**Hand-over after the customer visit: chocolate printer**

The customer sells through dealers to confectioners and pastry schools. They want a desktop 3D printer that draws in warmed chocolate from a single syringe, for plaques and small figures made to order. They expect to sell 400 a year. It is a premium product: finish and easy service matter more than the last saving. Dealers do the repairs with ordinary hand tools.

What it must do:
- Print volume 150 × 150 × 70 mm, drawing at up to 70 mm/s.
- Take the 60 ml food syringe that the dealers stock (no finger flange, outside 31.4 mm, bore 29 mm, 104 mm long without its outlet, Luer slip) and print its full 75 g.
- Hold the chocolate at 30 to 33 °C. Stiff fillings need up to 2.6 bar in the syringe.
- Tips of 0.4 to 1.55 mm are pushed on by hand and never sit at the same height. The user won't set the starting height by hand.
- Refill without tools. Everything that chocolate touches comes off for washing.
- Finished work, up to 0.5 kg, goes to the fridge without being prised off first.
- In a power cut the nozzle must not sink into the work.
- Jobs come on a USB stick; there is no computer beside it.

Where it stands:
- On a worktop, within 470 mm wide, 450 mm deep and 520 mm high in every working position, mains lead not counted.
- One person carries it: 18 kg at most.
- 230 V through a standard C13 lead, rated 50 W. A dealer working on the electronics must not be able to touch mains parts.

The maker is a light sheet-metal and machining shop. There is no money for moulds or press dies, and its rolls can't form a radius under nine times the sheet's thickness.

# The design

## What the chocolate asks of the machine

- **Plunger force:** 2.6 bar on a 29 mm bore is 0.26 × 660 = 172 N. This is the largest working force in the machine.
- **Stroke:** 90 mm sweeps 660 × 90 = 59 ml, which is 75 g at 1.26 g/ml.
- **Drawing:** reaching 70 mm/s within 2 mm takes 1.2 m/s². A plate and carriage of about 0.9 kg with 0.5 kg of work need 1.7 N plus friction.
- **Lifting:** gantry and head come to about 3.4 kg, or 33 N.

So the travel axes are light work. The plunger, the height of the tip and the cleaning decide the design.

## Which body moves where

| Choice | Option | Sized at the brief's limits | Result |
|---|---|---|---|
| Travel | Plate runs front to back, head across, gantry up | 230 mm plate + 150 mm stroke = 380 of 450 mm | Chosen |
| | Head runs both ways over a fixed plate | Rails run 150 mm front to back above the plate, where work is lifted off; 3.4 kg moves instead of 1.4 kg | Loses |
| Lift | A screw and guide rod in each of two towers | 421 of 470 mm wide | Chosen |
| | One tower, cantilevered arm | Nozzle up to 229 mm from the rod; play over 60 mm of bushes grows 3.8 times | Loses |
| Plunger | Screw through a hollow motor, in line | Mast reaches 463 of 520 mm | Chosen |
| | Motor beside the syringe | 172 N × 37 mm = 6.4 N m tips the plunger | Loses |

## Pushing 172 N straight down

The motor's nut sits in its rotor and drives a Tr6 × 1 screw. At 0.85 A it holds 0.21 N m. Half of that at 28% efficiency gives 2π × 0.105 × 0.28 / 0.001 = 185 N, only 8% above the need. The 13 N left must cover the piston's friction; at stall there is twice as much force.

Two screw heads on a collar run in the mast's 4.7 mm slot and stop the screw from turning. The thrust returns through syringe, barrel, heat sleeve and the sleeve's four long screws to the motor, so it never reaches the gantry.

For a refill the plunger rises 5 mm above its working stroke, and the ring strips the piston off the pusher. The barrel unscrews in four turns and drops 45 mm with the syringe inside. At the top of travel the tip hangs 71 mm above the mat, so 26 mm remain.

A 15 W film heater wraps the aluminium sleeve, and the barrel carries the warmth down. The plastic tip reaches 30 mm below the barrel's cone, where nothing would warm it, so the barrel's nose, 13 mm across with a 9 mm bore, runs 22 mm down around it. The nose loses about 0.1 W to the room, which cools its end by only about 0.1 K. The acetal ring, 9 mm thick, separates sleeve and motor.

## Letting the tip find the plate

A sensor beside the nozzle can't know how far a tip was pushed on, so the tip itself must touch. The motor shelf is therefore a load cell. The whole extruder hangs on two necks, each 8.8 × 4 mm, 21.5 mm behind the nozzle. One newton at the tip strains them by 21.5 / 46.7 / 69,000 = 7 millionths, which a foil gauge reads. The barrel stays 0.5 mm clear of the head's floor.

Z approaches at 1 mm/s and stops at 2 N. Z homes upward, away from the work.

## What each axis has in hand

| Axis | Needs | Has (rated) | From |
|---|---|---|---|
| X, Y | under 5 N, estimated | 24 N | 0.12 N m on a 16-tooth pulley of 5.1 mm radius |
| Z | 33 N | 115 N | two motors at 0.06 N m, Tr8 × 2 screws, 30% efficient |
| Plunger | 172 N | 185 N | as above |

Screws under 50% efficient don't run back, so the gantry stays up without power. Two flanged bearings in each tower take the screw's thrust and spare the motor.

The head runs on two 8 mm rods 50 mm apart, free over 302 mm, each end seated 29 mm deep. With 12 N hung 51 mm ahead, and the ends held fast, sag and tilt lower the nozzle by about 0.1 mm at mid-span. Probing at several points can allow for this.

The 3 mm plate stands on four posts. With 5 N at the rear edge of the print, 102 mm behind the last posts, it bends by 5 × 102² × 150 / (3 × 69,000 × 495) = 0.08 mm. A 0.5 mm silicone mat lies loose on it; with the work on it, it is meant to slide onto a tray and go to the fridge.

## Materials and processes at 400 a year

With no dies or moulds, most outer pieces are laser-cut and formed, and precise seats are machined.

| Pieces | Material | Process | What it asks |
|---|---|---|---|
| Deck, tower shells and backs, bridge, head cover, top and floor | aluminium 5052-H32, 1.5 to 3 mm | laser, fold or roll, anodise | 18 mm corners on 2 mm tower shells, nine times the sheet outside but 16 mm inside: if the rolls' limit counts inside, they must grow to 20 mm; the deck's 12 mm nose and the head cover's 9 mm corners are too tight for the rolls and must be folded in small steps; bend reliefs |
| Tower frames | steel DC01, 2 mm | laser, fold, paint | locating holes drilled after folding |
| Chassis, brackets, guard, gantry beam | steel DC01, 1 to 3 mm | laser, fold where needed, zinc | clinch nuts and pins |
| Plate, Y carriage | aluminium 6061-T6 | laser, drill | flat outlines |
| Z holders, rod supports, nut blocks, end blocks, backbone, shelf, mast plate, display housing, caps | aluminium 6061-T6 | milling | few set-ups; rod seats reamed |
| Barrel, heat sleeve | aluminium 6061-T6 | turning | thread reliefs, room for coatings |
| Mast | aluminium 6063-T6 | sawn tube, milled | one slot |
| Guide rods | hardened shaft steel | cut to length | 8 mm stock |
| Posts, collars | stainless 303 | turning | bar sizes |
| Insulating ring, pusher | acetal | turning | simple steps |
| Belt clamps | PA12 | nylon powder printing | toothed slot without tooling |
| Mat | silicone | laser | flat |
| Three circuit boards | FR4 | etched, assembled | plain outlines |

Motors, bushes, lead screws, belts, supply, inlet, screen, heater, gauge and syringe are bought.

## Keeping wires out of the chocolate and hands off the mains

The head's ten wires roll in a flat loop behind the beam, enter the right tower and hang there in a second loop. The X motor's wires hang in the left tower.

An earthed steel guard closes round the inlet and the supply's terminals. Its opening for the 24 V pair is 16 × 9 mm, too low for a 12 mm test finger. The anodised covers then enclose only 24 V.

## Building and opening it

1. Fit supply, inlet, main board and guard to the chassis.
2. Build each tower with its motor, screw and rod, then bolt it down.
3. Add the Y drive, beam, plate carriage and the finished X axis with its head.
4. Fit head cover, deck, tower covers and bridge. With the gantry at the top, ease and retighten the Z rods' upper screws, so that the rods stand where the bushes want them.
5. Fit caps, display, posts, plate and mat.

For service the plate comes off before the deck, because the deck's slots are closed at both ends and it has to lift over the posts.

## Verdict against the brief

| Target | Verdict |
|---|---|
| 150 × 150 × 70 mm | Met: 152 × 152 mm between stops, 71 mm above the mat, as long as the tip sits no more than 1 mm lower than drawn; if tips sit lower than that, Z must rise further |
| 70 mm/s | Met on force; print quality to be tested |
| 60 ml syringe | Met: 0.2 mm of play in its seat |
| Its full 75 g | Just missed: 59 ml is 75 g only at 1.26 g/ml, and a little stays in the outlet and tip. The piston already runs almost to the syringe's end, so I ask the buyer: may a filling end that little short? |
| 2.6 bar | To be tested: 185 N against 172 N and the piston's friction; if that takes over 13 N, the motor needs more current: 1 A gives 217 N, but also more heat |
| 30 to 33 °C | Missed in the tip during a pause; in the syringe to be tested |
| Start height without hand setting | To be tested: Z reaches 1.5 mm past the mat; if tips sit higher than that, its lower stops must drop |
| Refill without tools, washable parts | Met for tip, syringe, piston and mat, which come off; missed where crumbs fall through the slots |
| Work to the fridge, 0.5 kg | Not shown: it leaves on the mat, which is limp and needs a tray under it; if thin work cracks as it slides across, a stiff sheet must go under the mat |
| Power cut | Met: screws lock |
| USB stick, no computer | Met: socket and touch screen on the right tower |
| 470 × 450 × 520 mm | Met: 421 × 394 × 463 mm at the ends of travel |
| 18 kg | Met: about 15 kg |
| 230 V, C13 lead, 50 W | Met: 1.6 A at 24 V is 38 W, leaving 12 W for the supply's loss |
| Mains out of reach | Met with the guard on |
| Repairs with ordinary hand tools | Met for screwed pieces; bonded or pressed ones, such as the heater, are changed with the piece that holds them |
| Premium cost level | Not costed; to be priced at 400 a year before release |

Trade-offs I accept, save where something must change:
- The tip's last 8 mm stay bare, to keep the barrel's nose off the work; chocolate may set there in a pause. This stays open: the tip needs a warmed rest to wait in, which the model lacks. How well the nose warms the rest of the tip, through the air between them, has to be tested. A tip can be changed only with the barrel off. If the syringe is part full, the plunger draws the piston up as it rises for this, and air comes in through the tip; it has to be pressed out on the bench, outlet up.
- The motors run without encoders, so a jammed axis loses its place until it is homed.
- Z can press with 263 N at stall, its own 33 N included, and the gauge feels contact on the extruder, not on the head's floor. The mains switch at the rear is the only stop. The lead nuts must carry the gantry without pulling it down, so that only its weight can press; for this they need room to sink, as the top bushes now lie 0.5 mm below their flanges. A switch must stop Z when a nut leaves its seat. A stop at the front must cut the motors' power, and what the gantry can trap on its way up has to be worked out.
- The slots in towers and deck are open to crumbs. Covers that pull off for washing must close them, clear of the running X belt; their drag has to be measured, and in the towers it must stay well below the gantry's 33 N, which alone will then bring it down.
- The carriage's screws pass 1.3 mm under the deck, so a hand leaning on it may touch them: even with its ends held fast, the strip between the slots sinks 84 × 210³ / (192 × 69,000 × 45) = 1.3 mm under 84 N. The deck must be thicker, built upward; 3 mm is eight times as stiff. Then to be tested.

## Fingers under the gantry come first

The model that follows does not yet have the changes to Z and its stop, the thicker deck, the tip's warmed rest or the covers for the slots. Those to Z and its stop must be made before anyone runs a trial machine; the covers, the deck and the warmth of the tip can be settled on trial machines, but before release.

design.py (build123d, millimetres) builds the pieces and their assembly, and ends with product, the parts list, where each made piece names the folder of its shop programs. Its other words: bodies: what moves as one, the first standing still; joins: how the copies of a body hold; joints: a tree, each at 0 in the pose drawn; stops: copies that meet at the end of a range; couples: gears, screws, belts and cables; followers: pushed along until they touch; order: each copy with the way it comes from, and how far; show: about six seconds of the product at work; bends: pressed aside as the other moves; carries: the load of its use; yearly: how many are made in a year; spec: the ratings, loads, sizes and flows of such a product; drives: what moves each axis; tools: tool points with their payload; harnesses: wires and cables with their ends, holds and runs, cut to length. Part 1 of 3:

FILE: design.py
"""Single-head chocolate 3D printer: 150 x 150 x 70 mm, one warmed 60 ml syringe, 50 W."""

import math

from build123d import *


RIGHT, LEFT, BACK, FRONT, UP, DOWN = (1, 0, 0), (-1, 0, 0), (0, 1, 0), (0, -1, 0), (0, 0, 1), (0, 0, -1)
SIDES = (-1, 1)
STANDING = (Align.CENTER, Align.CENTER, Align.MIN)

# Screws and their holes, by thread
PITCH = {2: 0.4, 2.5: 0.45, 3: 0.5, 4: 0.7}
CLEAR = {2.5: 2.7, 3: 3.4, 4: 4.5}
CAP_HEAD = {2.5: (4.5, 2), 3: (5.5, 2.5), 4: (7, 3)}  # ISO 4762: head, key
BUTTON_HEAD = {3: (5.7, 1.65, 2), 4: (7.6, 2.2, 2.5)}  # ISO 7380: head, height, key
FLUSH_HEAD = {3: 6.72}  # ISO 10642
COUNTERBORE = {3: 6, 4: 7.5}
CLINCH_HOLE, CLINCH_BODY = {3: 4.2, 4: 5.4}, {3: (6.3, 1.5), 4: (7.9, 2)}
WASHER_T = 0.5
PIN_D, PIN_L, PIN_SEAT, PIN_HOLE = 3, 6, 3.5, (3.1, 5)  # self-clinching locating pin: its hole in the sheet, and in what it locates
LEAD_IN = 0.4  # at the mouths of seats
TIE_HOLE, TIE_PITCH = 3.2, 6.4  # a pair of holes takes a cable tie
SHEET, THIN, FOLD_GAP = 2, 1.5, 0.5  # the gap that a folded piece is given

# Bought guides and drives
ROD_D = 8
ROD_SEAT = ROD_D + 0.03  # reamed, to slide over h6 shafting
BUSH_W, BUSH_H, BUSH_CENTRE, BUSH_HOLES = 34, 22, 11, 24  # SC8 housed ball bush
SHORT_BUSH, LONG_BUSH = (30, 18), (58, 42)  # length, screw pitch along the rod
MOTOR_S, MOTOR_L, MOTOR_HOLES, MOTOR_PILOT, SHAFT_L = 42.3, 40, 31, 22, 24  # NEMA 17
PILOT_BORE = MOTOR_PILOT + 0.1
MOTOR_SOCKET = (0, -MOTOR_S / 2 - 5, 4.5 - MOTOR_L)  # mouth of its JST PH socket
BELT_PITCH, BELT_W, BELT_BACK, BELT_LAND, BELT_TOOTH = 2, 6, 0.38, 0.25, 0.7  # GT2
PULLEY_TEETH, PULLEY_D, PULLEY_MID = 16, 13, 10.5
PULLEY_R = PULLEY_TEETH * BELT_PITCH / (2 * math.pi)
BELT_OUT = 12  # from a motor's face to the middle of its belt
IDLER_W, TENSION = 10, 6
NUT_FLANGE, NUT_BARREL, NUT_CIRCLE = (22, 3.5), 10.2, 16  # Tr8 flanged nut
LEAD = 2
BEARING_D, BEARING_W, BEARING_FLANGE = 16, 5, (18, 1.1)  # F688
BEARING_SEAT = BEARING_D - 0.01  # N7
SWITCH_HOLES, SWITCH_T, SWITCH_PIN, SWITCH_PRESSED = 9.5, 6.4, -2.5, 8.1  # it trips at 8.4 and bottoms at 7.9
SWITCH_SLOT = (3, 2.3)  # in which a switch is set to its axis's stop

X_RANGE, Y_RANGE, Z_RANGE = (-76, 76), (-93, 59), (-3, 70)  # the stops of X and Y lie 1 beyond each end of the 150 that is printed
E_RANGE = (-5, 90)  # below 0 the pusher draws out of the piston
TIP_GAP = 2  # over the plate; Z goes 1.5 past the mat, so that the probe finds it with any tip

# Base; its pieces have their origin on the table, midway between the towers' front faces
HALF = 128
DECK_HALF = HALF - FOLD_GAP
BASE_FRONT, DECK_Z, NOSE_R, LIP, SKIRT_Z = -108, 58, 12, 7, 2
BASE_BACK = 273
CHEEK_SCREWS = [(y, z) for y in (-96, -66) for z in (16, 36)]
CHEEK_SCREWS += [(214, 26), (256, 26)]
DECK_SLOT = (9, -80, 130)  # width, from, to
FLOOR_Z = 8  # underside of the chassis
FLOOR_TOP = FLOOR_Z + SHEET
WIRE_GAP_Z = 30  # deck and shells leave the wires a way into the towers
FEET = [(s * x, y) for s in SIDES for x, y in ((112, -85), (114, 255), (168, 48), (168, 160))]
SUPPLY_AT, SUPPLY_SIZE = (58, 225), (99, 82, 30)
SUPPLY_HOLES = [SUPPLY_SIZE[0] / 2 - 20.5 - 55 * k for k in (0, 1)]  # LRS-50 case: two M3 along the middle of its bottom
INLET_AT, INLET_CUT = (-88, 33), (47.5, 27.5)  # IEC 60320 C14 module
EARTH_AT = (-62, 196)
GUARD, GUARD_T, GUARD_SCREWS = (-120, 28, 182.5, 50), 1, [(-45, 40), (-5, 40)]  # left, right, front, top
MAIN_BOARD, MAIN_HOLES, MAIN_Y, BOARD_T, STANDOFF_L = (96, 124), (86, 114), 10, 1.6, 8
FLOOR_TIE_X, LANES = 108, (41, 59, 86)  # display, gantry and Z wires cross into the towers
SUPPLY_TIES, MAINS_TIE, Y_TIE = [(-26, 195), (-26, 115)], (-44, 230), (30, 100)

# Y axis
PLATE, PLATE_Y, PLATE_Z, PLATE_R = (220, 230, 3), 94, 70, 5
MAT_T = 0.5
POST_X, POST_YS, POST_AF = 85, (18, 66), 6
POSTS = [(s * POST_X, y) for s in SIDES for y in POST_YS]
Y_ROD_X, Y_ROD_Z, Y_BUSH_YS = 72, 37, (42, 90)
CARRIAGE_Z, CARRIAGE_T = Y_ROD_Z + BUSH_CENTRE, 5
POST_L = PLATE_Z - CARRIAGE_Z - CARRIAGE_T
POST_STUD = CARRIAGE_T  # flush below, to pass over the front supports' screws
SUPPORT, SUPPORT_HOLES = (30, 12, 35), 18
SUPPORT_YS = [y + end + s * (SHORT_BUSH[0] + SUPPORT[1]) / 2 for y, end, s in zip(Y_BUSH_YS, Y_RANGE, SIDES)]
Y_ROD_L = SUPPORT_YS[1] - SUPPORT_YS[0] + SUPPORT[1]
Y_BELT_Z, Y_IDLER_Y, Y_MOTOR_Y, Y_CLAMP_Y = 32.5, -86, 160, 34
CLAMP_L, CLAMP_HOLES, Y_CLAMP_X = 22, 14, 9
Y_MOTOR_FOOT, Y_IDLER_FOOT = [(-3, -38), (-3, 13)], [(19, -7), (19, 7)]  # from the pulley's middle
Y_SWITCH = (Y_CLAMP_Y + CLAMP_L / 2 + Y_RANGE[1] + SWITCH_PRESSED - Y_MOTOR_Y, 4)  # likewise

# Towers; u runs outward from a tower's inner face, where its pieces have their origin
TOWER_W, TOWER_D, HEIGHT = 76, 185, 400
TOWER_R = 9 * SHEET  # the least radius that the rolls give
CAP_T, CAP_PROUD, CAP_SPIGOT = 4, 0.5, 2
SHELL_Z = (0.5, HEIGHT - CAP_T)
ARCH = (33, 147, 8)  # relief between the feet: from, to, height
SLOT = (121, 151, 357)  # from, to, top
NIB_R, NIB_ZS = 1, (101, 189)  # on both edges of the slot
BACK_Y, WELD_L, WELD_ZS = 181.5, 10, [67 + 105 * k for k in range(4)]  # the back, and the slots through which it is welded
BRIDGE_Y, BRIDGE_Z = 161, 313
BRIDGE_SCREWS = [(170.5, 335), (170.5, 378)]
FRAME_U, FRAME_Y, WEB_Y, FRAME_TOP = 72, 24, 176, HEIGHT - CAP_T - CAP_SPIGOT
FRAME_SCREWS = [(u, y) for u in (18, 48) for y in (32, 116)]
FRAME_HOLE = 5.2  # oversize, to set the towers and the tops of their rods to the gantry
FRAME_PINS = [(18, 136), (56, 136)]  # in slots: they keep X square to Y while a tower is set
CAP_SCREWS = [(TOWER_W / 2, 40), (TOWER_W / 2, 122)]
BACK_SCREWS = [(22, 22), (54, 22)]
LOOP_Y, LOOP_Z = 89, 160  # fixed end of the hanging cable loop
DISPLAY_TIES = [(LANES[0], z) for z in (50, 140, 230)]
GANTRY_TIES = [(LANES[1], 50), (LANES[1], LOOP_Z), (LOOP_Y, LOOP_Z)]
SWITCH_TIES, ROOF_TIE = [(48, 235), (48, 330)], (92, 382)

# Display, on the right tower's outer wall
DISPLAY_AT, HOUSING, HOUSING_HOLES = (82, 335), (114, 90, 12), (60, 81)
DISPLAY_BOARD, DISPLAY_HOLES, DISPLAY_SEAT = (108, 72), (90, 65), 1 + BOARD_T
SCREEN, SCREEN_X, SCREEN_WINDOW = (85, 55, 7.9), -7.5, (75, 51)
SCREEN_ROOM = DISPLAY_SEAT + SCREEN[2] + 0.3  # the rim stays off the touch panel
HOUSING_ROOM, USB_W = (104, 57), 17  # USB type A

# Z axis
Z_ROD_U, Z_Y, Z_ROD_FROM = 26, 154, 106
Z_ROD_L = FRAME_TOP - SHEET - Z_ROD_FROM
CAP_POCKET = (10, 2.6)  # over the head of a rod's screw
BLOCK_U = Z_ROD_U - BUSH_W / 2
HOLDER_Z, HOLDER_T = 116, 12
SPACER_T = HOLDER_T - 2 * (BEARING_W - BEARING_FLANGE[1])  # between the bearings' inner rings
NUT_BLOCK_Z, NUT_BLOCK_T, NUT_BLOCK_PITCH = 305.5, 27, 17
Z_SCREW_U, Z_SCREW_FROM, Z_SCREW_L = 48, 87, 300
HOLDER_US, HOLDER_PINS, NUT_BLOCK_US = (14, 61), (23, 52), (36, 62)
Z_MOTOR_Z, BRACKET_HOLES, BRACKET_UP = 60, 28, 16
COUPLING, COUPLING_Z, COLLAR = (19, 25), 73, (16, 9)

# Gantry; its heights count from the middle of the belt
GANTRY_Z, X_ROD_Y, X_ROD_PITCH, X_ROD_L = 243, 127, 50, 360
BEAM_Y, BEAM_T, BEAM_H, BEAM_WINDOW = 140, 3, 60, (200, 30)
BEAM_END = (148, 196.5, -77, FRAME_TOP - SHEET - GANTRY_Z - Z_RANGE[1])  # from, to, bottom, top
Z_BUSH_ZS = [k * SHORT_BUSH[0] for k in (-1, 0, 1)]
Z_BUSH_ROWS = [z + s * SHORT_BUSH[1] / 2 for z in Z_BUSH_ZS for s in SIDES]
PULLEY_X = 175
END_BLOCK = (-24, 21.5, BEAM_Y - X_ROD_Y + BELT_OUT, 90)  # from, to, thickness, height
END_SCREWS = [(x, s * Z_BUSH_ROWS[-1]) for x in (HALF + Z_ROD_U + BUSH_HOLES / 2 - PULLEY_X, 15) for s in SIDES]
END_PINS = [(3, s * 33) for s in SIDES]
BELT_WAY, ROD_SET_X = (16, BEAM_Y - X_ROD_Y + IDLER_W / 2 + WASHER_T), -16
HEAD_GROOVE = (2 * Z_BUSH_ROWS[-2], 9.5, 2.6)  # over the heads of the beam's screws: length, width, depth
BEAM_SCREWS = [(HALF + Z_ROD_U + s * BUSH_HOLES / 2, z) for s in SIDES for z in Z_BUSH_ROWS[1:-1]]
BEAM_SCREWS += [(HALF + u, NUT_BLOCK_Z - GANTRY_Z + s * NUT_BLOCK_PITCH / 2) for u in NUT_BLOCK_US for s in SIDES]
X_STOP = X_RANGE[1] + LONG_BUSH[0] / 2 + CAP_HEAD[4][0] / 2
X_STOPS = [(s * X_STOP, s * 23) for s in SIDES]
BEAM_NUTS = X_STOPS + [(s * (PULLEY_X + x), z) for s in SIDES for x, z in END_SCREWS[2:]]
X_SWITCH, X_SWITCH_TIE = (X_RANGE[0] - LONG_BUSH[0] / 2 - SWITCH_PRESSED, 16.5), (-131, -15)
Z_BOTTOM = GANTRY_Z + BEAM_END[2] + Z_RANGE[0]
Z_STOP, Z_STOP_D = (BEAM_Y + BEAM_T / 2, Z_BOTTOM - 3), 6
Z_SWITCH = (X_ROD_Y + SWITCH_PIN, GANTRY_Z + END_BLOCK[3] / 2 + Z_RANGE[1] + SWITCH_PRESSED)  # Z homes upward
RAIL_Z, RAIL_TIES, TAIL_TIE, CABLE_SLOT = -22.5, (5, 80), (156, -67), (114, -24, 24, 6)

# Head; its pieces have their origin on the nozzle's axis, at the height of the belt's middle
NOZZLE_Y = 76
HEAD_W, HEAD_FRONT, HEAD_BOTTOM, HEAD_TOP, HEAD_R = 57, -30, -52, 51, 9
HEAD_BACK = X_ROD_Y - BUSH_CENTRE - NOZZLE_Y
INNER_W, INNER_TOP = HEAD_W - 2 * (THIN + FOLD_GAP), HEAD_TOP - THIN
BACKBONE_T, SHELF_T, HEAD_FLOOR_T, MAST_PLATE = 6, 8, 3, (40, 50, 8)
BACKBONE_Y = HEAD_BACK - BACKBONE_T
CABLE_NOTCH, BOARD_NOTCH = (24, 7.5), (37, 14.5)
SHELF_SEAT, SHELF_SEAT_DEPTH = (20, SHELF_T + 0.1, 1.8), 1  # half of it lies in each edge of the backbone
SHELF_SCREW_X, PLATE_SCREWS, FLOOR_SCREW_X, COVER_SCREWS = 22.5, (7, 45.5), 16, (14, 19)
HEAD_BOARD, HEAD_BOARD_Z, HEAD_BOARD_HOLES, SPACER_L = (34, 50), -7, [(13, -7), (-13, 8.5)], 3
FLEXURE_Y, FLEXURE_W, FLEXURE_T = 21.5, 3, 4  # the neck in each arm of the shelf
GAUGE, GAUGE_AT = (6, 9, 0.3), (23, FLEXURE_Y + 1.5)  # its grids lie over the neck, its tabs behind
ARM_X, ARM_W, ARM_RISE, ARM_END = 16, 20, (72, 87, -27), (1, 125)  # cable arm behind the head
ARM_TIES = [(62, HEAD_BOTTOM), (104, ARM_RISE[2])]
MAST_S, MAST_WALL, MAST_R, MAST_FROM, MAST_TO, MAST_SLOT = 18, 2, 2, INNER_TOP - MAST_PLATE[2], 150, 4.7
MAST_EDGE = 1
MAST_SEAT = MAST_S + 0.3
MAST_L = MAST_TO - MAST_FROM
E_SCREW_D, E_LEAD, E_STUD = 6, 1, 11  # Tr6 x 1 with M4 ends
GUIDE_PLAY, GUIDE_FLAT = 0.3, 5.5  # each side of the collar in the mast; from the axis to the flat behind the screws' heads
GUIDE, GUIDE_SCREW_ZS = (MAST_S - 2 * (MAST_WALL + GUIDE_PLAY), 12), (3, 8.5)
GUIDE_Z = MOTOR_L + E_RANGE[1]
RING_D, RING_BORE, RING_T, RING_PILOTS = 50, 25, 9, (4, 1.5)  # a pilot in the sleeve and one in the shelf
SLEEVE_D, SLEEVE_BORE, SLEEVE_L, FLANGE_T = 38, 31.6, 49, 4
SLEEVE_PITCH, SLEEVE_THREAD, RELIEF_W = 2, 8, 3.15  # M38 x 2, four turns
SLEEVE_PLAY = 0.2  # its thread is cut so far under size (6e before plating), for its nickel and the barrel's anodising
SLEEVE_NOSE, SLEEVE_MOUTH, FUNNEL = (35.4, 5), 34.2, 20  # the plain nose starts the thread square; funnels lead the syringe in
RING_PILOT_D, RING_RECESS = SLEEVE_BORE - 0.1, RING_PILOTS[1] + 0.3
SLEEVE_Z = -SHELF_T - RING_T
HEATER_Z, HEATER_L = -48, 22
BARREL_D, BARREL_L, CONE_L, NOSE_D, NOSE_HOLE = 46, 85.5, 10.5, 13, 9
NOSE_L = 22  # below the cone, to warm the tip; its last 8 stay bare, to clear the work
BARREL_Z = HEAD_BOTTOM - 0.5
BARREL_THREAD, BARREL_SEAT, BARREL_DRILL = 9.5, 72.5, 25
BARREL_RELIEF, BARREL_MOUTH = SLEEVE_D + 0.4, 37.2  # the funnel starts wider than the thread's crests
SYRINGE_Z = SLEEVE_Z - RING_PILOTS[0]
SYRINGE_D, SYRINGE_BORE, SYRINGE_L = 31.4, 29, SYRINGE_Z - BARREL_Z + BARREL_SEAT  # 60 ml
LUER_D, TIP_L, TIP_BORE = 4, 32, 0.8  # Luer slip, its 6% taper
TIP_Z = PLATE_Z + PLATE[2] + TIP_GAP - GANTRY_Z
PUSHER_D, PUSHER_RIM, PUSHER_NOSE, PUSHER_NECK = 20, (24, 3), 4, (18.6, 1.6)  # the head of the syringe's own plunger
PUSHER_LAND, PUSHER_END, PUSHER_SET_Z = 0.5, 18.4, -6
PUSHER_Z = E_RANGE[0] - 2
PUSHER_L = PUSHER_Z - SYRINGE_Z + PUSHER_NOSE


# ---------------------------------------------------------------- features that many pieces share


def at(point, way=UP, across=None):
    """A place whose z axis points along way, and whose x axis points across."""
    across = across or (BACK if way[0] else RIGHT)
    return Location(Plane(point, x_dir=across, z_dir=way))


def grid(pitch, middle=(0, 0)):
    """The four corners of a hole pattern."""
    return [(middle[0] + a * pitch[0] / 2, middle[1] + b * pitch[1] / 2) for a in SIDES for b in SIDES]


def block(xs, ys, zs, mode=Mode.ADD):
    with Locations((sum(xs) / 2, sum(ys) / 2, sum(zs) / 2)):
        Box(abs(xs[1] - xs[0]), abs(ys[1] - ys[0]), abs(zs[1] - zs[0]), mode=mode)


def boss(d, z0, z1, mode=Mode.ADD):
    with Locations((0, 0, (z0 + z1) / 2)):
        Cylinder(d / 2, abs(z1 - z0), mode=mode)


def drill(points, way, d, depth, sink=None, counterbore=None):
    """Holes that start at the points and go in along way."""
    with Locations(*[at(p, way) for p in points]):
        Cylinder(d / 2, depth, align=STANDING, mode=Mode.SUBTRACT)
        if sink:
            Cone(sink / 2, d / 2, (sink - d) / 2, align=STANDING, mode=Mode.SUBTRACT)
        if counterbore:
            Cylinder(counterbore[0] / 2, counterbore[1], align=STANDING, mode=Mode.SUBTRACT)


def seat(points, way, d, depth):
    """Through bores with a lead-in at both mouths."""
    drill(points, way, d, depth, sink=d + 2 * LEAD_IN)
    drill([Vector(p) + Vector(way) * depth for p in points], tuple(-Vector(way)), d, depth, sink=d + 2 * LEAD_IN)


def pin_holes(points, way):
    drill(points, way, *PIN_HOLE, sink=PIN_HOLE[0] + 2 * LEAD_IN)


def funnel_length(mouth):
    return (mouth - SLEEVE_BORE) / 2 / math.tan(math.radians(FUNNEL))


def tap(points, way, thread, depth):
    """Blind tapped holes; the drill goes three pitches further."""
    drill(points, way, thread - PITCH[thread], depth + 3 * PITCH[thread], counterbore=(thread, depth))


def folded(axis, span, points, t=SHEET, radii=None):
    """Sheet bent about an axis, over a span along it. One face runs through the points, and the metal lies to its left."""
    corners = [Vector(p) for p in points]
    ways = [(b - a).normalized() for a, b in zip(corners, corners[1:])]
    lefts = [Vector(-w.Y, w.X) for w in ways]
    mitres = [lefts[0], *[(a + b) / (1 + a.dot(b)) for a, b in zip(lefts, lefts[1:])], lefts[-1]]
    others = [c + m * t for c, m in zip(corners, mitres)]
    plane = {"x": Plane.YZ.offset(min(span)), "y": Plane.XZ.offset(-max(span)), "z": Plane.XY.offset(min(span))}[axis]
    with BuildPart() as sheet:
        with BuildSketch(plane) as section:
            Polygon(*corners, *others[::-1], align=None)
            for k, inner in enumerate(radii or [t] * (len(points) - 2), 1):
                inside, outside = (others, corners) if ways[k].dot(lefts[k - 1]) > 0 else (corners, others)
                fillet(section.vertices().sort_by_distance(outside[k])[0], inner + t)
                fillet(section.vertices().sort_by_distance(inside[k])[0], inner)
        extrude(amount=abs(span[1] - span[0]), dir=plane.z_dir)
    return sheet.part


def turned(*points):
    """Revolves an outline of (diameter, z) points about z."""
    with BuildSketch(Plane.XZ) as outline:
        Polygon(*[(d / 2, z) for d, z in points], align=None)
    revolve(outline.sketch, Axis.Z)


def nosed(xs, ys, radius, back_radius=None):
    """A rectangle with its two front corners rounded."""
    with BuildSketch() as outline:
        with Locations((sum(xs) / 2, sum(ys) / 2)):
            Rectangle(xs[1] - xs[0], ys[1] - ys[0])
        fillet(outline.vertices().group_by(Axis.Y)[0], radius)
        if back_radius:
            fillet(outline.vertices().group_by(Axis.Y)[-1], back_radius)
    return outline.sketch


def hexagon(across_flats, z0, z1, mode=Mode.ADD):
    with BuildSketch(Plane.XY.offset(z0)) as outline:
        RegularPolygon(across_flats / 2, 6, major_radius=False)
    extrude(outline.sketch, amount=z1 - z0, mode=mode)


def switch_slots(plane, depth):
    """The plane's x runs the way that the switch is pressed."""
    with BuildSketch(plane) as slots:
        with Locations(*[(0, e) for e in SWITCH_ROW]):
            SlotCenterToCenter(*SWITCH_SLOT)
    extrude(slots.sketch, amount=depth, mode=Mode.SUBTRACT)


MOTOR_GRID = grid((MOTOR_HOLES, MOTOR_HOLES))
NUT_GRID = grid((NUT_CIRCLE / math.sqrt(2),) * 2)
TIE = [s * TIE_PITCH / 2 for s in SIDES]
SWITCH_ROW = [s * SWITCH_HOLES / 2 for s in SIDES]
CLAMP_ROW = [s * CLAMP_HOLES / 2 for s in SIDES]
FRAME_BOLTS = [(s * (HALF + u), y) for s in SIDES for u, y in FRAME_SCREWS]
BRACKET_BOLTS = [(x, Y_MOTOR_Y + y) for x, y in Y_MOTOR_FOOT] + [(x, Y_IDLER_Y + y) for x, y in Y_IDLER_FOOT]
SUPPORTS = [(s * Y_ROD_X, y) for s in SIDES for y in SUPPORT_YS]
SUPPORT_BOLTS = [(x + s * SUPPORT_HOLES / 2, y) for x, y in SUPPORTS for s in SIDES]
CHASSIS_NUTS = FRAME_BOLTS + BRACKET_BOLTS + SUPPORT_BOLTS
CHASSIS_PINS = SUPPORTS[:2] + [(s * (HALF + u), y) for s in SIDES for u, y in FRAME_PINS]  # the right Y rod is set to the left one
SUPPLY_BOLTS = [(SUPPLY_AT[0] - x, SUPPLY_AT[1]) for x in SUPPLY_HOLES]
BEAM_PINS = [(s * (PULLEY_X + x), z) for s in SIDES for x, z in END_PINS]
Y_BUSHES = [(s * Y_ROD_X, y) for s in SIDES for y in Y_BUSH_YS]
Y_BUSH_BOLTS = [p for middle in Y_BUSHES for p in grid((BUSH_HOLES, SHORT_BUSH[1]), middle)]
X_BUSH_BOLTS = [p for s in SIDES for p in grid((LONG_BUSH[1], BUSH_HOLES), (0, s * X_ROD_PITCH / 2))]
Z_BRACKET_BOLTS = [(Z_SCREW_U + s * BRACKET_HOLES / 2, Z_MOTOR_Z + BRACKET_UP) for s in SIDES]
WEB_NUTS = Z_BRACKET_BOLTS + [(u, HOLDER_Z) for u in HOLDER_US]


# ---------------------------------------------------------------- base


def make_chassis():
    side, wing = DECK_HALF - THIN, HALF + FRAME_U
    flat, lug_y = side - 2 * SHEET, BACK_Y - SHEET / 2
    front, back = BASE_FRONT + 5, BASE_BACK - 3 * SHEET
    with BuildPart() as chassis:
        block((SHEET - flat, flat - SHEET), (front, back), (FLOOR_Z, FLOOR_TOP))
        block((-wing, wing), (FRAME_Y, lug_y - 3 * SHEET), (FLOOR_Z, FLOOR_TOP))  # wings under the towers
        for span in ((front, FRAME_Y - 8), (TOWER_D + 18, back)):  # side walls
            add(folded("y", span, [(side - 10, FLOOR_Z), (side, FLOOR_Z), (side, 44)]))
            add(folded("y", span, [(-side, 44), (-side, FLOOR_Z), (10 - side, FLOOR_Z)]))
        for s in SIDES:  # lugs for the towers' backs
            add(folded("x", (s * (HALF + 12), s * (HALF + TOWER_W - 12)), [(lug_y - 10, FLOOR_Z), (lug_y, FLOOR_Z), (lug_y, 30)]))
            drill([(s * (HALF + u), lug_y, z) for u, z in BACK_SCREWS], FRONT, CLINCH_HOLE[3], SHEET)
            drill([(s * side, y, z) for y, z in CHEEK_SCREWS], (-s, 0, 0), CLINCH_HOLE[3], SHEET)
        add(folded("x", (SHEET - flat, flat - SHEET), [(back - 4, FLOOR_Z), (BASE_BACK, FLOOR_Z), (BASE_BACK, DECK_Z - THIN)]))  # rear wall
        block((FOLD_GAP - side, side - FOLD_GAP), (BASE_BACK - SHEET, BASE_BACK), (FLOOR_Z + 3 * SHEET, DECK_Z - 2 * THIN))
        with BuildSketch(Plane.XZ.offset(-BASE_BACK)):
            with Locations(INLET_AT):
                RectangleRounded(*INLET_CUT, 1.5)
            with Locations((SUPPLY_AT[0] + 16, 35)):
                with GridLocations(8, 0, 11, 1):
                    SlotOverall(26, 3, rotation=90)  # vents behind the supply, clear of its terminals
        extrude(amount=SHEET, mode=Mode.SUBTRACT)
        drill([(x, BASE_BACK, z) for x, z in GUARD_SCREWS], FRONT, CLEAR[3], SHEET)
        with BuildSketch(Plane.XY.offset(FLOOR_Z)):
            with Locations((0, MAIN_Y)):
                with GridLocations(0, 10, 1, 9):
                    SlotOverall(60, 3)  # vents under the main board
        extrude(amount=SHEET, mode=Mode.SUBTRACT)
        ties = [(s * FLOOR_TIE_X, y + e) for s in SIDES for y in LANES for e in TIE] + [(x + e, y) for x, y in (*SUPPLY_TIES, MAINS_TIE, Y_TIE) for e in TIE]
        for d, points in ((CLINCH_HOLE[4], CHASSIS_NUTS), (CLINCH_HOLE[3], FEET + grid(MAIN_HOLES, (0, MAIN_Y))), (4, [EARTH_AT]),
                          (PIN_SEAT, CHASSIS_PINS), (CLEAR[3], SUPPLY_BOLTS), (TIE_HOLE, ties)):
            drill([(x, y, FLOOR_Z) for x, y in points], UP, d, SHEET)
    return chassis.part


def make_mains_guard():
    """Shuts inlet, mains wires and terminals in earthed steel, so that the anodised covers enclose only 24 V."""
    left, right, front, top = GUARD
    back, foot, relief = BASE_BACK - SHEET, FLOOR_TOP + FOLD_GAP, 3 * GUARD_T
    tab = (GUARD_SCREWS[0][0] - 10, GUARD_SCREWS[1][0] + 10)
    with BuildPart() as guard:
        add(folded("y", (front + relief, back - FOLD_GAP), [(right, foot), (right, top), (left, top), (left, foot)], GUARD_T))
        add(folded("x", (left + relief, right - relief), [(front + 10, top), (front, top), (front, foot)], GUARD_T))
        block((left, right), (front, front + GUARD_T), (foot, top - relief))  # the walls meet at the corners
        for x in (left, right - GUARD_T):
            block((x, x + GUARD_T), (front + GUARD_T + FOLD_GAP, front + relief), (foot, top - relief))
        block((right - GUARD_T, right), (front + GUARD_T, SUPPLY_AT[1] + SUPPLY_SIZE[1] / 2 + FOLD_GAP), (foot, foot + SUPPLY_SIZE[2]), Mode.SUBTRACT)  # close round the supply's case
        block((left, right), (back - SHEET, back), (foot, FLOOR_TOP + GUARD_T), Mode.SUBTRACT)  # clear of the chassis's bend
        block((tab[0] - GUARD_T, tab[1] + GUARD_T), (back - relief, back), (foot, top), Mode.SUBTRACT)
        add(folded("x", tab, [(back, GUARD_SCREWS[0][1] - 7), (back, top), (back - 10, top)], GUARD_T))
        with BuildSketch(Plane.XZ.offset(-front)):
            with Locations((SUPPLY_TIES[0][0], FLOOR_TOP)):
                RectangleRounded(16, 18, 4)  # for the 24 V pair
        extrude(amount=-GUARD_T, mode=Mode.SUBTRACT)
        drill([(x, back, z) for x, z in GUARD_SCREWS], FRONT, CLINCH_HOLE[3], GUARD_T)
    return guard.part


def make_deck():
    nose_y, seam = BASE_FRONT + NOSE_R, THIN + 0.5
    lip_z, top = SKIRT_Z - 1 + LIP, DECK_Z - 3 * THIN
    with BuildPart() as deck:
        add(folded("y", (nose_y + THIN, BASE_BACK), [(DECK_HALF, SKIRT_Z), (DECK_HALF, DECK_Z), (-DECK_HALF, DECK_Z), (-DECK_HALF, SKIRT_Z)], THIN))
        add(folded("x", (-DECK_HALF, DECK_HALF), [(nose_y + THIN, DECK_Z), (BASE_FRONT, DECK_Z), (BASE_FRONT, lip_z), (BASE_FRONT + LIP, lip_z - LIP)], THIN, [NOSE_R - THIN, THIN]))
        for s in SIDES:  # bend reliefs
            block((s * (DECK_HALF - 3 * THIN), s * DECK_HALF), (nose_y, nose_y + THIN), (top, DECK_Z), Mode.SUBTRACT)
        with BuildSketch(Plane.YZ.offset(-DECK_HALF), Plane.YZ.offset(DECK_HALF - THIN)) as cheek:  # the cheeks reach on into the nose
            corner = (BASE_FRONT + seam, DECK_Z - seam)
            Polygon((nose_y + 9, SKIRT_Z), (nose_y + 9, corner[1]), corner, (corner[0], lip_z + 1), (corner[0] + LIP, SKIRT_Z), align=None)
            fillet(cheek.vertices().sort_by_distance(corner)[0], NOSE_R - seam)
            with Locations((nose_y, top + 5)):
                Rectangle(2 * NOSE_R, 10, mode=Mode.SUBTRACT)
        extrude(amount=THIN)
        block((-DECK_HALF, DECK_HALF), (FRAME_Y - 2, TOWER_D + 1), (0, WIRE_GAP_Z), Mode.SUBTRACT)
        with BuildSketch(Plane.XY.offset(DECK_Z)):
            with Locations(*[(s * POST_X, sum(DECK_SLOT[1:]) / 2) for s in SIDES]):
                RectangleRounded(DECK_SLOT[0], DECK_SLOT[2] - DECK_SLOT[1], 2)
        extrude(amount=-THIN, mode=Mode.SUBTRACT)
        for s in SIDES:
            drill([(s * DECK_HALF, y, z) for y, z in CHEEK_SCREWS], (-s, 0, 0), 4.7, THIN, sink=FLUSH_HEAD[3])
    return deck.part


def make_print_plate():
    with BuildPart() as plate:
        with BuildSketch():
            RectangleRounded(*PLATE[:2], PLATE_R)
        extrude(amount=PLATE[2])
        drill([(x, y - PLATE_Y, PLATE[2]) for x, y in POSTS], DOWN, CLEAR[3], PLATE[2], sink=FLUSH_HEAD[3])
    return plate.part


def make_print_mat():
    """Clings to the plate and covers its screws; it comes off with the print, to be chilled and washed."""
    with BuildPart() as mat:
        with BuildSketch():
            RectangleRounded(*PLATE[:2], PLATE_R)
        extrude(amount=MAT_T)
    return mat.part


def make_plate_post():
    with BuildPart() as post:
        hexagon(POST_AF, 0, POST_L)
        turned((0, 0), (0, -POST_STUD), (3, -POST_STUD), (4, 0.5 - POST_STUD), (4, -1.1), (3, -1.1), (3, 0))  # M4 stud with its relief
        tap([(0, 0, POST_L)], DOWN, 3, 7)
    return post.part


def make_y_carriage():
    edge, fork = POST_X + 7, Y_ROD_X - BUSH_W / 2 - 1
    front, crotch, back = POST_YS[0] - 10, POST_YS[1] + 10, Y_BUSH_YS[1] + 17
    with BuildPart() as carriage:
        with BuildSketch() as outline:  # forked, to pass the motor
            Polygon((-edge, front), (edge, front), (edge, back), (fork, back), (fork, crotch), (-fork, crotch), (-fork, back), (-edge, back), align=None)
            fillet(outline.vertices(), 3)
        extrude(amount=CARRIAGE_T)
        drill([(x, y, 0) for x, y in Y_BUSH_BOLTS], UP, CLEAR[4], CARRIAGE_T)
        drill([(Y_CLAMP_X, Y_CLAMP_Y + e, 0) for e in CLAMP_ROW], UP, CLEAR[3], CARRIAGE_T)
        drill([(x, y, 0) for x, y in POSTS], UP, 4, CARRIAGE_T)
    return carriage.part


def make_rod_support():
    height = Y_ROD_Z - FLOOR_TOP
    with BuildPart() as support:
        Box(*SUPPORT, align=STANDING)
        chamfer(support.edges().filter_by(Axis.Y).group_by(Axis.Z)[-1], 1.5)
        seat([(0, -SUPPORT[1] / 2, height)], BACK, ROD_SEAT, SUPPORT[1])
        drill([(0, 0, SUPPORT[2])], DOWN, 4, SUPPORT[2] - height)
        drill([(s * SUPPORT_HOLES / 2, 0, 0) for s in SIDES], UP, CLEAR[4], SUPPORT[2])
        pin_holes([(0, 0, 0)], UP)
    return support.part


def guide_rod(length):
    with BuildPart() as rod:
        Cylinder(ROD_D / 2, length, align=STANDING)
        chamfer(rod.edges().filter_by(GeomType.CIRCLE), LEAD_IN)
    return rod.part


def make_x_rod():
    return guide_rod(X_ROD_L)


def make_y_rod():
    return guide_rod(Y_ROD_L)


def make_z_rod():
    with BuildPart() as rod:
        add(guide_rod(Z_ROD_L))
        tap([(0, 0, Z_ROD_L)], DOWN, 4, 8)  # a screw draws its end against the tower's roof
    return rod.part


def make_y_motor_bracket():
    floor = FLOOR_TOP - Y_BELT_Z
    with BuildPart() as bracket:
        add(folded("y", (Y_SWITCH[0] - 6, 21), [(-12, floor), (BELT_OUT, floor), (BELT_OUT, 21)]))
        block((0, BELT_OUT), (Y_SWITCH[0] - 6, -21), (13.5, 21), Mode.SUBTRACT)  # the carriage passes over the switch
        drill([(BELT_OUT, 0, 0)], LEFT, PILOT_BORE + 0.2, SHEET)
        drill([(BELT_OUT, y, z) for y, z in MOTOR_GRID], LEFT, CLEAR[3], SHEET)
        switch_slots(Plane((BELT_OUT, *Y_SWITCH), BACK, LEFT), SHEET)
        drill([(x, y, floor) for x, y in Y_MOTOR_FOOT], UP, CLEAR[4], SHEET)
    return bracket.part


def make_y_idler_bracket():
    floor, face = FLOOR_TOP - Y_BELT_Z, IDLER_W / 2 + WASHER_T
    with BuildPart() as bracket:
        add(folded("y", (-14, 14), [(face, 8), (face, floor), (28, floor)]))
        with BuildSketch(Plane.YZ.offset(face)):
            SlotCenterToCenter(TENSION, CLEAR[3])
        extrude(amount=SHEET, mode=Mode.SUBTRACT)
        drill([(x, y, floor) for x, y in Y_IDLER_FOOT], UP, CLEAR[4], SHEET)
    return bracket.part


def make_switch_nut_plate():
    with BuildPart() as plate:
        with BuildSketch():
            RectangleRounded(15, 6, 1)
        extrude(amount=SHEET)
        drill([(x, 0, 0) for x in SWITCH_ROW], UP, 2, SHEET)
    return plate.part


def belt_grip():
    """The toothed slot that takes both ends of a belt's upper run: wider than its back, narrower than its teeth."""
    with BuildSketch() as slot:
        with Locations((0, PULLEY_R - BELT_LAND)):
            Rectangle(CLAMP_L, 0.9, align=(Align.CENTER, Align.MIN))
        with Locations((0, PULLEY_R - BELT_LAND - 0.3)):
            with GridLocations(BELT_PITCH, 0, CLAMP_L // BELT_PITCH - 1, 1):
                Rectangle(1.2, 1)
    return slot.sketch


def make_y_belt_clamp():
    top, mouth = CARRIAGE_Z - Y_BELT_Z, -BELT_W / 2 - 1
    with BuildPart() as clamp:
        block((mouth, 19), (-CLAMP_L / 2, CLAMP_L / 2), (-2, top))
        extrude(Plane.YZ.offset(mouth) * belt_grip(), amount=BELT_W + 1.2, mode=Mode.SUBTRACT)
        drill([(Y_CLAMP_X, e, top) for e in CLAMP_ROW], DOWN, 4, 6)
    return clamp.part


# ---------------------------------------------------------------- towers


def tower_shell():
    with BuildPart() as shell:
        add(folded("z", SHELL_Z, [(0, TOWER_D), (0, 0), (TOWER_W, 0), (TOWER_W, TOWER_D)], radii=[TOWER_R - SHEET] * 2))
        with BuildSketch(Plane.YZ.offset(TOWER_W)) as arch:
            front, back, high = ARCH
            Polygon((front - 9, -5), (back + 9, -5), (back + 9, SHELL_Z[0]), (back, SHELL_Z[0]), (back - high, high), (front + high, high), (front, SHELL_Z[0]), (front - 9, SHELL_Z[0]), align=None)
            fillet(arch.vertices().filter_by_position(Axis.X, front, back), 5)
        extrude(amount=-SHEET, mode=Mode.SUBTRACT)
        with BuildSketch(Plane.YZ):  # the gantry's slot is open below, so that the shell lifts off
            with Locations((SLOT[0], 0)):
                RectangleRounded(SLOT[1] - SLOT[0], SLOT[2], 2, align=Align.MIN)
            with Locations((FRAME_Y - 2, -5)):
                RectangleRounded(TOWER_D, WIRE_GAP_Z + 5, 2, align=Align.MIN)
            with Locations(*[(y, z) for y in SLOT[:2] for z in NIB_ZS]):
                Circle(NIB_R, mode=Mode.SUBTRACT)
        extrude(amount=SHEET, mode=Mode.SUBTRACT)
        with BuildSketch(Plane.YZ):
            with Locations(*[(BACK_Y, z) for z in WELD_ZS]):
                SlotCenterToCenter(WELD_L, SHEET + 0.3, rotation=90)
        extrude(amount=TOWER_W, mode=Mode.SUBTRACT)
        drill([(0, y, z) for y, z in BRIDGE_SCREWS], RIGHT, CLEAR[3], SHEET)
    return shell.part


def make_left_tower_shell():
    with BuildPart() as shell:
        add(tower_shell())
        mirror(about=Plane.YZ, mode=Mode.REPLACE)
    return shell.part


def make_right_tower_shell():
    with BuildPart() as shell:
        add(tower_shell())
        with BuildSketch(Plane.YZ.offset(TOWER_W)):  # window behind the display
            with Locations(DISPLAY_AT):
                RectangleRounded(DISPLAY_BOARD[0] - 1, DISPLAY_BOARD[1] - 1, 3)
        extrude(amount=-SHEET, mode=Mode.SUBTRACT)
        drill([(TOWER_W, y, z) for y, z in grid(HOUSING_HOLES, DISPLAY_AT)], LEFT, CLINCH_HOLE[3], SHEET)
    return shell.part


def make_tower_back():
    width = TOWER_W - 2 * SHEET
    with BuildPart() as back:
        block((-width / 2, width / 2), SHELL_Z, (0, SHEET))
        drill([(u - TOWER_W / 2, z, 0) for u, z in BACK_SCREWS], UP, CLEAR[3], SHEET)
    return back.part


def make_tower_cap():
    half, inset = TOWER_W / 2, SHEET + FOLD_GAP
    with BuildPart() as cap:
        extrude(nosed((-half - CAP_PROUD, half + CAP_PROUD), (-CAP_PROUD, TOWER_D), TOWER_R + CAP_PROUD, 1), amount=CAP_T)
        extrude(nosed((inset - half, half - inset), (inset, BACK_Y - SHEET / 2 - FOLD_GAP), TOWER_R - inset, 1), amount=-CAP_SPIGOT)
        drill([(0, y, CAP_T) for _, y in CAP_SCREWS], DOWN, CLEAR[3], CAP_T + CAP_SPIGOT, sink=FLUSH_HEAD[3])
        drill([(s * (half - Z_ROD_U), Z_Y, -CAP_SPIGOT) for s in SIDES], UP, *CAP_POCKET)
    return cap.part


def make_bridge():
    relief = 2.5 * SHEET
    with BuildPart() as bridge:
        add(folded("x", (relief - HALF, HALF - relief), [(TOWER_D, HEIGHT), (BRIDGE_Y, HEIGHT), (BRIDGE_Y, BRIDGE_Z), (TOWER_D, BRIDGE_Z)]))
        add(folded("z", (BRIDGE_Z + relief, HEIGHT - relief), [(-HALF, TOWER_D - 6), (-HALF, BRIDGE_Y), (HALF, BRIDGE_Y), (HALF, TOWER_D - 6)]))
        for s in SIDES:
            drill([(s * HALF, y, z) for y, z in BRIDGE_SCREWS], (-s, 0, 0), CLEAR[3], SHEET)
    return bridge.part


def tower_frame(ties):
    back, edge = WEB_Y + SHEET, 10
    with BuildPart() as frame:
        add(folded("y", (FRAME_Y, back - 3 * SHEET), [(edge, FLOOR_TOP), (FRAME_U, FLOOR_TOP), (FRAME_U, FRAME_TOP), (edge, FRAME_TOP)]))  # foot, wall, roof
        add(folded("z", (FLOOR_TOP + 3 * SHEET, FRAME_TOP - 3 * SHEET), [(FRAME_U, back - 10), (FRAME_U, back), (SHEET, back), (SHEET, back - 18)]))  # web and lip
        with BuildSketch(Plane.YZ.offset(FRAME_U)):
            with Locations((108, 235)):
                RectangleRounded(96, 90, 8)  # for hands and keys
        extrude(amount=-SHEET, mode=Mode.SUBTRACT)
        with BuildSketch(Plane.XZ.offset(-back)):
            with Locations(*[(u, z - 5) for u, z in BACK_SCREWS]):
                SlotOverall(19, 9, rotation=90)  # over the nuts of the chassis's lug
        extrude(amount=SHEET, mode=Mode.SUBTRACT)
        drill([(FRAME_U, y + e, z) for y, z in GANTRY_TIES + ties for e in TIE], LEFT, TIE_HOLE, SHEET)
        drill([(FRAME_U, *Z_STOP)], LEFT, Z_STOP_D, SHEET)
        drill([(u, y, FLOOR_TOP) for u, y in FRAME_SCREWS], UP, FRAME_HOLE, SHEET)
        drill([(x - HALF, y, FLOOR_TOP) for x, y in FEET if x > HALF], UP, 9, SHEET)
        drill([(u, y, FRAME_TOP) for u, y in CAP_SCREWS], DOWN, CLINCH_HOLE[3], SHEET)
        drill([(Z_ROD_U, Z_Y, FRAME_TOP)], DOWN, FRAME_HOLE, SHEET)
        drill([(Z_SCREW_U, Z_Y, FRAME_TOP)], DOWN, 9, SHEET)  # to oil the lead screw
        drill([(u, back, HOLDER_Z) for u in HOLDER_PINS], FRONT, PIN_SEAT, SHEET)
        with BuildSketch(Plane.XY.offset(FLOOR_TOP)):
            with Locations(*FRAME_PINS):
                SlotCenterToCenter(2, PIN_D + 0.2)
        extrude(amount=SHEET, mode=Mode.SUBTRACT)
        drill([(u, back, z) for u, z in WEB_NUTS], FRONT, CLINCH_HOLE[4], SHEET)
        drill([(SHEET, y, z) for y, z in BRIDGE_SCREWS], RIGHT, CLINCH_HOLE[3], SHEET)
    return frame.part


def make_right_tower_frame():
    with BuildPart() as frame:
        add(tower_frame(DISPLAY_TIES))
        with BuildSketch(Plane.YZ.offset(FRAME_U)):
            with Locations(DISPLAY_AT):
                RectangleRounded(90, 76, 8)  # for the display's plug
        extrude(amount=-SHEET, mode=Mode.SUBTRACT)
    return frame.part


def make_left_tower_frame():
    with BuildPart() as frame:
        add(tower_frame(SWITCH_TIES))
        switch_slots(Plane((FRAME_U, *Z_SWITCH), UP, LEFT), SHEET)
        drill([(FRAME_U, ROOF_TIE[0], ROOF_TIE[1] + e) for e in TIE], LEFT, TIE_HOLE, SHEET)
        mirror(about=Plane.YZ, mode=Mode.REPLACE)
    return frame.part


def make_z_motor_bracket():
    web = WEB_Y - Z_Y
    with BuildPart() as bracket:
        add(folded("x", (-20, 20), [(-22, 0), (web, 0), (web, BRACKET_UP + 8)]))
        drill([(0, 0, 0)], UP, PILOT_BORE + 0.2, SHEET)
        drill([(x, y, 0) for x, y in MOTOR_GRID], UP, CLEAR[3], SHEET)
        drill([(s * BRACKET_HOLES / 2, web, BRACKET_UP) for s in SIDES], FRONT, CLEAR[4], SHEET)
    return bracket.part


def make_z_holder():
    """Holds the foot of the guide rod and the lead screw's two bearings; turned over, it serves the left tower."""
    rod_x, top = Z_ROD_U - Z_SCREW_U, HOLDER_T / 2
    with BuildPart() as holder:
        block((BLOCK_U - Z_SCREW_U, 19), (-BUSH_CENTRE, WEB_Y - Z_Y), (-top, top))
        fillet(holder.edges().filter_by(Axis.Z), 1)
        seat([(rod_x, 0, top)], DOWN, ROD_SEAT, HOLDER_T)
        seat([(0, 0, top)], DOWN, BEARING_SEAT, HOLDER_T)
        pin_holes([(u - Z_SCREW_U, WEB_Y - Z_Y, 0) for u in HOLDER_PINS], FRONT)
        drill([(rod_x, -BUSH_CENTRE, 0)], BACK, 4, BUSH_CENTRE)
        drill([(u - Z_SCREW_U, -BUSH_CENTRE, 0) for u in HOLDER_US], BACK, CLEAR[4], BUSH_CENTRE + WEB_Y - Z_Y, counterbore=(COUNTERBORE[4], 7))
    return holder.part


def make_thrust_collar():
    d, length = COLLAR
    with BuildPart() as collar:  # its nose bears on the inner ring only
        turned((0, 0), (10.4, 0), (10.4, 1), (d - 0.6, 1), (d, 1.3), (d, length - 0.3), (d - 0.6, length), (0, length))
        drill([(0, 0, 0)], UP, ROD_D, length)
        drill([(0, -d / 2, (length + 1) / 2)], BACK, 4, d / 2)
    return collar.part


def make_nut_block():
    top = NUT_BLOCK_T / 2
    with BuildPart() as housing:
        block((BLOCK_U - Z_SCREW_U, 19), (-BUSH_CENTRE, BUSH_CENTRE + 2), (-top, top))
        fillet(housing.edges().filter_by(Axis.Z), 1)
        seat([(0, 0, top), (Z_ROD_U - Z_SCREW_U, 0, top)], DOWN, NUT_BARREL + 0.2, NUT_BLOCK_T)
        drill([(x, y, top) for x, y in NUT_GRID], DOWN, CLEAR[3], NUT_BLOCK_T)
        tap([(u - Z_SCREW_U, -BUSH_CENTRE, s * NUT_BLOCK_PITCH / 2) for u in (HOLDER_US[0], *NUT_BLOCK_US) for s in SIDES], BACK, 4, 9)
    return housing.part


def make_display_housing():
    width, height, depth = HOUSING
    with BuildPart() as housing:
        with BuildSketch():
            RectangleRounded(width, height, 6)
            with Locations((SCREEN_X, 0)):
                RectangleRounded(*SCREEN_WINDOW, 3.5, mode=Mode.SUBTRACT)
        extrude(amount=depth)
        with BuildSketch():
            RectangleRounded(DISPLAY_BOARD[0] + 0.6, DISPLAY_BOARD[1] + 0.6, 4)
        extrude(amount=DISPLAY_SEAT, mode=Mode.SUBTRACT)
        with BuildSketch():
            RectangleRounded(*HOUSING_ROOM, 3.5)
            with Locations((width / 2, 0)):
                Rectangle(20, USB_W)
        extrude(amount=SCREEN_ROOM, mode=Mode.SUBTRACT)
        tap([(x, y, DISPLAY_SEAT) for x, y in grid(DISPLAY_HOLES)], UP, 2.5, 5.5)
        drill([(x, y, depth) for x, y in grid(HOUSING_HOLES)], DOWN, CLEAR[3], depth, counterbore=(COUNTERBORE[3], 3.5))
    return housing.part


# ---------------------------------------------------------------- gantry


def make_gantry_beam():
    inner, outer, bottom, top = BEAM_END
    with BuildPart() as beam:
        with BuildSketch(Plane.XZ) as outline:
            Rectangle(2 * outer, BEAM_H)
            with Locations(*[(s * (inner + outer) / 2, (bottom + top) / 2) for s in SIDES]):
                Rectangle(outer - inner, top - bottom)
            fillet(outline.vertices(), 1)
            SlotOverall(*BEAM_WINDOW, mode=Mode.SUBTRACT)
            with Locations(CABLE_SLOT[:2]):
                SlotOverall(*CABLE_SLOT[2:], mode=Mode.SUBTRACT)
            with Locations((PULLEY_X, 0)):
                RectangleRounded(TENSION + 7, 5.9, 1, mode=Mode.SUBTRACT)  # keeps the idler's long nut from turning
        extrude(amount=-BEAM_T)
        drill([(s * x, 0, z) for s in SIDES for x, z in BEAM_SCREWS], BACK, CLEAR[4], BEAM_T)
        drill([(s * (PULLEY_X + x), 0, z) for s in SIDES for x, z in END_SCREWS[:2]], BACK, CLEAR[4], BEAM_T)
        drill([(x, 0, z) for x, z in BEAM_NUTS], BACK, CLINCH_HOLE[4], BEAM_T)
        drill([(x, 0, z) for x, z in BEAM_PINS], BACK, PIN_SEAT, BEAM_T)
        switch_slots(Plane((X_SWITCH[0], 0, X_SWITCH[1]), RIGHT, BACK), BEAM_T)
        drill([(X_SWITCH_TIE[0] + e, 0, X_SWITCH_TIE[1]) for e in TIE], BACK, TIE_HOLE, BEAM_T)
        drill([(x, 0, RAIL_Z + e) for x in RAIL_TIES for e in TIE], BACK, TIE_HOLE, BEAM_T)
        drill([(s * TAIL_TIE[0] + e, 0, TAIL_TIE[1]) for s in SIDES for e in TIE], BACK, TIE_HOLE, BEAM_T)
    return beam.part


def end_block(seat_depth):
    """What both ends of the gantry share; the origin is on the pulley's axis, on the beam."""
    inner, outer, thick, high = END_BLOCK
    with BuildPart() as end:
        block((inner, outer), (-thick, 0), (-high / 2, high / 2))
        fillet(end.edges().filter_by(Axis.Y), 1)
        with BuildSketch(Plane.XZ):
            with Locations((END_SCREWS[0][0], 0)):
                SlotCenterToCenter(*HEAD_GROOVE[:2], rotation=90)
        extrude(amount=HEAD_GROOVE[2], mode=Mode.SUBTRACT)
        drill([(inner, X_ROD_Y - BEAM_Y, s * X_ROD_PITCH / 2) for s in SIDES], RIGHT, ROD_SEAT, seat_depth, sink=ROD_SEAT + 4 * LEAD_IN)
        pin_holes([(x, 0, z) for x, z in END_PINS], FRONT)
        drill([(ROD_SET_X, -thick, s * X_ROD_PITCH / 2) for s in SIDES], BACK, 4, BELT_OUT)
        drill([(x, -thick, z) for x, z in END_SCREWS], BACK, CLEAR[4], thick, counterbore=(COUNTERBORE[4], 5))
    return end.part

def make_motor_block():
    with BuildPart() as end:
        add(end_block(X_ROD_L / 2 - PULLEY_X - END_BLOCK[0]))  # the rods stop on the floors of its seats
        block((END_BLOCK[0], 0), (-BELT_WAY[1], 0), (-BELT_WAY[0] / 2, BELT_WAY[0] / 2), Mode.SUBTRACT)
        drill([(0, -END_BLOCK[2], 0)], BACK, PILOT_BORE, END_BLOCK[2], sink=PILOT_BORE + 2 * LEAD_IN)
        drill([(x, 0, z) for x, z in MOTOR_GRID], FRONT, CLEAR[3], END_BLOCK[2], counterbore=(COUNTERBORE[3], 3.7))
    return end.part


def make_idler_block():
    with BuildPart() as end:
        add(end_block(END_BLOCK[1] - END_BLOCK[0]))
        with BuildSketch(Plane.XZ):
            SlotCenterPoint((END_BLOCK[0], 0), (TENSION / 2, 0), BELT_WAY[0])
        extrude(amount=BELT_WAY[1], mode=Mode.SUBTRACT)
        with BuildSketch(Plane.XZ):
            SlotCenterToCenter(TENSION, CLEAR[3])
        extrude(amount=END_BLOCK[2], mode=Mode.SUBTRACT)
    return end.part


# ---------------------------------------------------------------- head


def make_backbone():
    bottom = HEAD_BOTTOM + HEAD_FLOOR_T
    with BuildPart() as backbone:
        block((-INNER_W / 2, INNER_W / 2), (BACKBONE_Y, HEAD_BACK), (bottom, INNER_TOP))
        with BuildSketch(Plane.XZ.offset(-HEAD_BACK)):
            with Locations((0, bottom)):
                RectangleRounded(CABLE_NOTCH[0], 2 * CABLE_NOTCH[1], 4.5)
        extrude(amount=BACKBONE_T, mode=Mode.SUBTRACT)
        with BuildSketch(Plane.XZ.offset(-BACKBONE_Y)):
            with Locations(*[(s * INNER_W / 2, -SHELF_T / 2) for s in SIDES]):
                RectangleRounded(*SHELF_SEAT)
        extrude(amount=-SHELF_SEAT_DEPTH, mode=Mode.SUBTRACT)
        drill([(x, BACKBONE_Y, z) for x, z in X_BUSH_BOLTS], BACK, CLEAR[4], BACKBONE_T, counterbore=(8.2, 2.5))
        drill([(x, BACKBONE_Y, 0.5) for x in CLAMP_ROW], BACK, CLEAR[3], BACKBONE_T, sink=FLUSH_HEAD[3])
        drill([(x, BACKBONE_Y, HEAD_BOARD_Z + z) for x, z in HEAD_BOARD_HOLES], BACK, 2.5, BACKBONE_T)
        drill([(s * SHELF_SCREW_X, BACKBONE_Y, -SHELF_T / 2) for s in SIDES], BACK, CLEAR[4], BACKBONE_T)
        drill([(s * PLATE_SCREWS[0], BACKBONE_Y, PLATE_SCREWS[1]) for s in SIDES], BACK, CLEAR[3], BACKBONE_T)
        tap([(s * FLOOR_SCREW_X, HEAD_BACK - BACKBONE_T / 2, bottom) for s in SIDES], UP, 3, 7)
    return backbone.part


def make_motor_shelf():
    """Also the probe's load cell: motor, sleeve and syringe hang on its two necks alone, which a push on the tip strains by 7 millionths a newton.
    The plunger's thrust closes through the sleeve's screws and passes them by."""
    back = BACKBONE_Y + SHELF_SEAT_DEPTH
    with BuildPart() as shelf:
        with BuildSketch():
            add(nosed((-INNER_W / 2, INNER_W / 2), (-26, back), HEAD_R))
            with Locations((0, BACKBONE_Y)):
                RectangleRounded(BOARD_NOTCH[0], 2 * BOARD_NOTCH[1], 4.5, mode=Mode.SUBTRACT)
        extrude(amount=-SHELF_T)
        with BuildSketch(Plane.YZ):
            with Locations((FLEXURE_Y, -SHELF_T)):
                SlotOverall(2 * (SHELF_T - FLEXURE_T), FLEXURE_W, rotation=90)
        extrude(amount=INNER_W, both=True, mode=Mode.SUBTRACT)
        drill([(0, 0, 0)], DOWN, PILOT_BORE, SHELF_T, sink=PILOT_BORE + 2 * LEAD_IN)
        drill([(0, 0, -SHELF_T)], UP, SLEEVE_BORE, RING_RECESS, sink=SLEEVE_BORE + 2 * LEAD_IN)
        drill([(x, y, 0) for x, y in MOTOR_GRID], DOWN, CLEAR[3], SHELF_T)
        tap([(s * SHELF_SCREW_X, back, -SHELF_T / 2) for s in SIDES], FRONT, 4, 8.2)
    return shelf.part


def make_mast_plate():
    width, depth, thick = MAST_PLATE
    with BuildPart() as plate:
        with BuildSketch(Plane.XY.offset(INNER_TOP)):
            add(nosed((-width / 2, width / 2), (BACKBONE_Y - depth, BACKBONE_Y), 4))
            with Locations((0, (MAST_S - MAST_SEAT) / 2)):  # the mast is bonded against the seat's rear face
                RectangleRounded(MAST_SEAT, MAST_SEAT, MAST_R, mode=Mode.SUBTRACT)
        extrude(amount=-thick)
        for s in SIDES:
            drill([(s * COVER_SCREWS[0], COVER_SCREWS[1], INNER_TOP)], DOWN, 3, thick)
            tap([(s * PLATE_SCREWS[0], BACKBONE_Y, PLATE_SCREWS[1])], FRONT, 3, 7)
    return plate.part


def make_head_floor():
    """Closes the head below; its tail carries the cable under the beam and up behind it."""
    start, end, level = ARM_RISE
    arm, tab = (ARM_X - ARM_W / 2, ARM_X + ARM_W / 2), (ARM_END[1] - 8, ARM_END[1] + 8)
    with BuildPart() as floor:
        with BuildSketch(Plane.XY.offset(HEAD_BOTTOM)):
            add(nosed((-INNER_W / 2, INNER_W / 2), (HEAD_FRONT + THIN + FOLD_GAP, HEAD_BACK), HEAD_R - THIN))
            Polygon((-INNER_W / 2, HEAD_BACK), (arm[1], HEAD_BACK), (arm[1], start - 4), (arm[0], start - 4), align=None)
            Circle(BARREL_D / 2 + FOLD_GAP, mode=Mode.SUBTRACT)  # the barrel hangs free of it
        extrude(amount=HEAD_FLOOR_T)
        add(folded("x", arm, [(HEAD_BACK, HEAD_BOTTOM), (start, HEAD_BOTTOM), (end, level), (tab[1], level)], HEAD_FLOOR_T))
        block((ARM_END[0] - 5, ARM_X), tab, (level, level + HEAD_FLOOR_T))
        ties = [(ARM_X + e, y, z) for y, z in ARM_TIES for e in TIE] + [(ARM_END[0], ARM_END[1] + e, level) for e in TIE]
        drill(ties, UP, TIE_HOLE, HEAD_FLOOR_T)
        drill([(s * FLOOR_SCREW_X, HEAD_BACK - BACKBONE_T / 2, HEAD_BOTTOM) for s in SIDES], UP, CLEAR[3], HEAD_FLOOR_T, sink=FLUSH_HEAD[3])
    return floor.part


def make_head_cover():
    half = HEAD_W / 2
    with BuildPart() as cover:
        add(folded("z", (HEAD_BOTTOM, HEAD_TOP), [(-half, HEAD_BACK), (-half, HEAD_FRONT), (half, HEAD_FRONT), (half, HEAD_BACK)], THIN, [HEAD_R - THIN] * 2))
    return cover.part


def make_head_top():
    half = HEAD_W / 2 - THIN
    with BuildPart() as top:
        with BuildSketch():
            add(nosed((-half, half), (HEAD_FRONT + THIN, HEAD_BACK), HEAD_R - THIN))
            RectangleRounded(MAST_S + 2 * FOLD_GAP, MAST_S + 2 * FOLD_GAP, MAST_R, mode=Mode.SUBTRACT)
        extrude(amount=THIN)
        drill([(s * COVER_SCREWS[0], COVER_SCREWS[1], 0) for s in SIDES], UP, CLEAR[3], THIN)
    return top.part
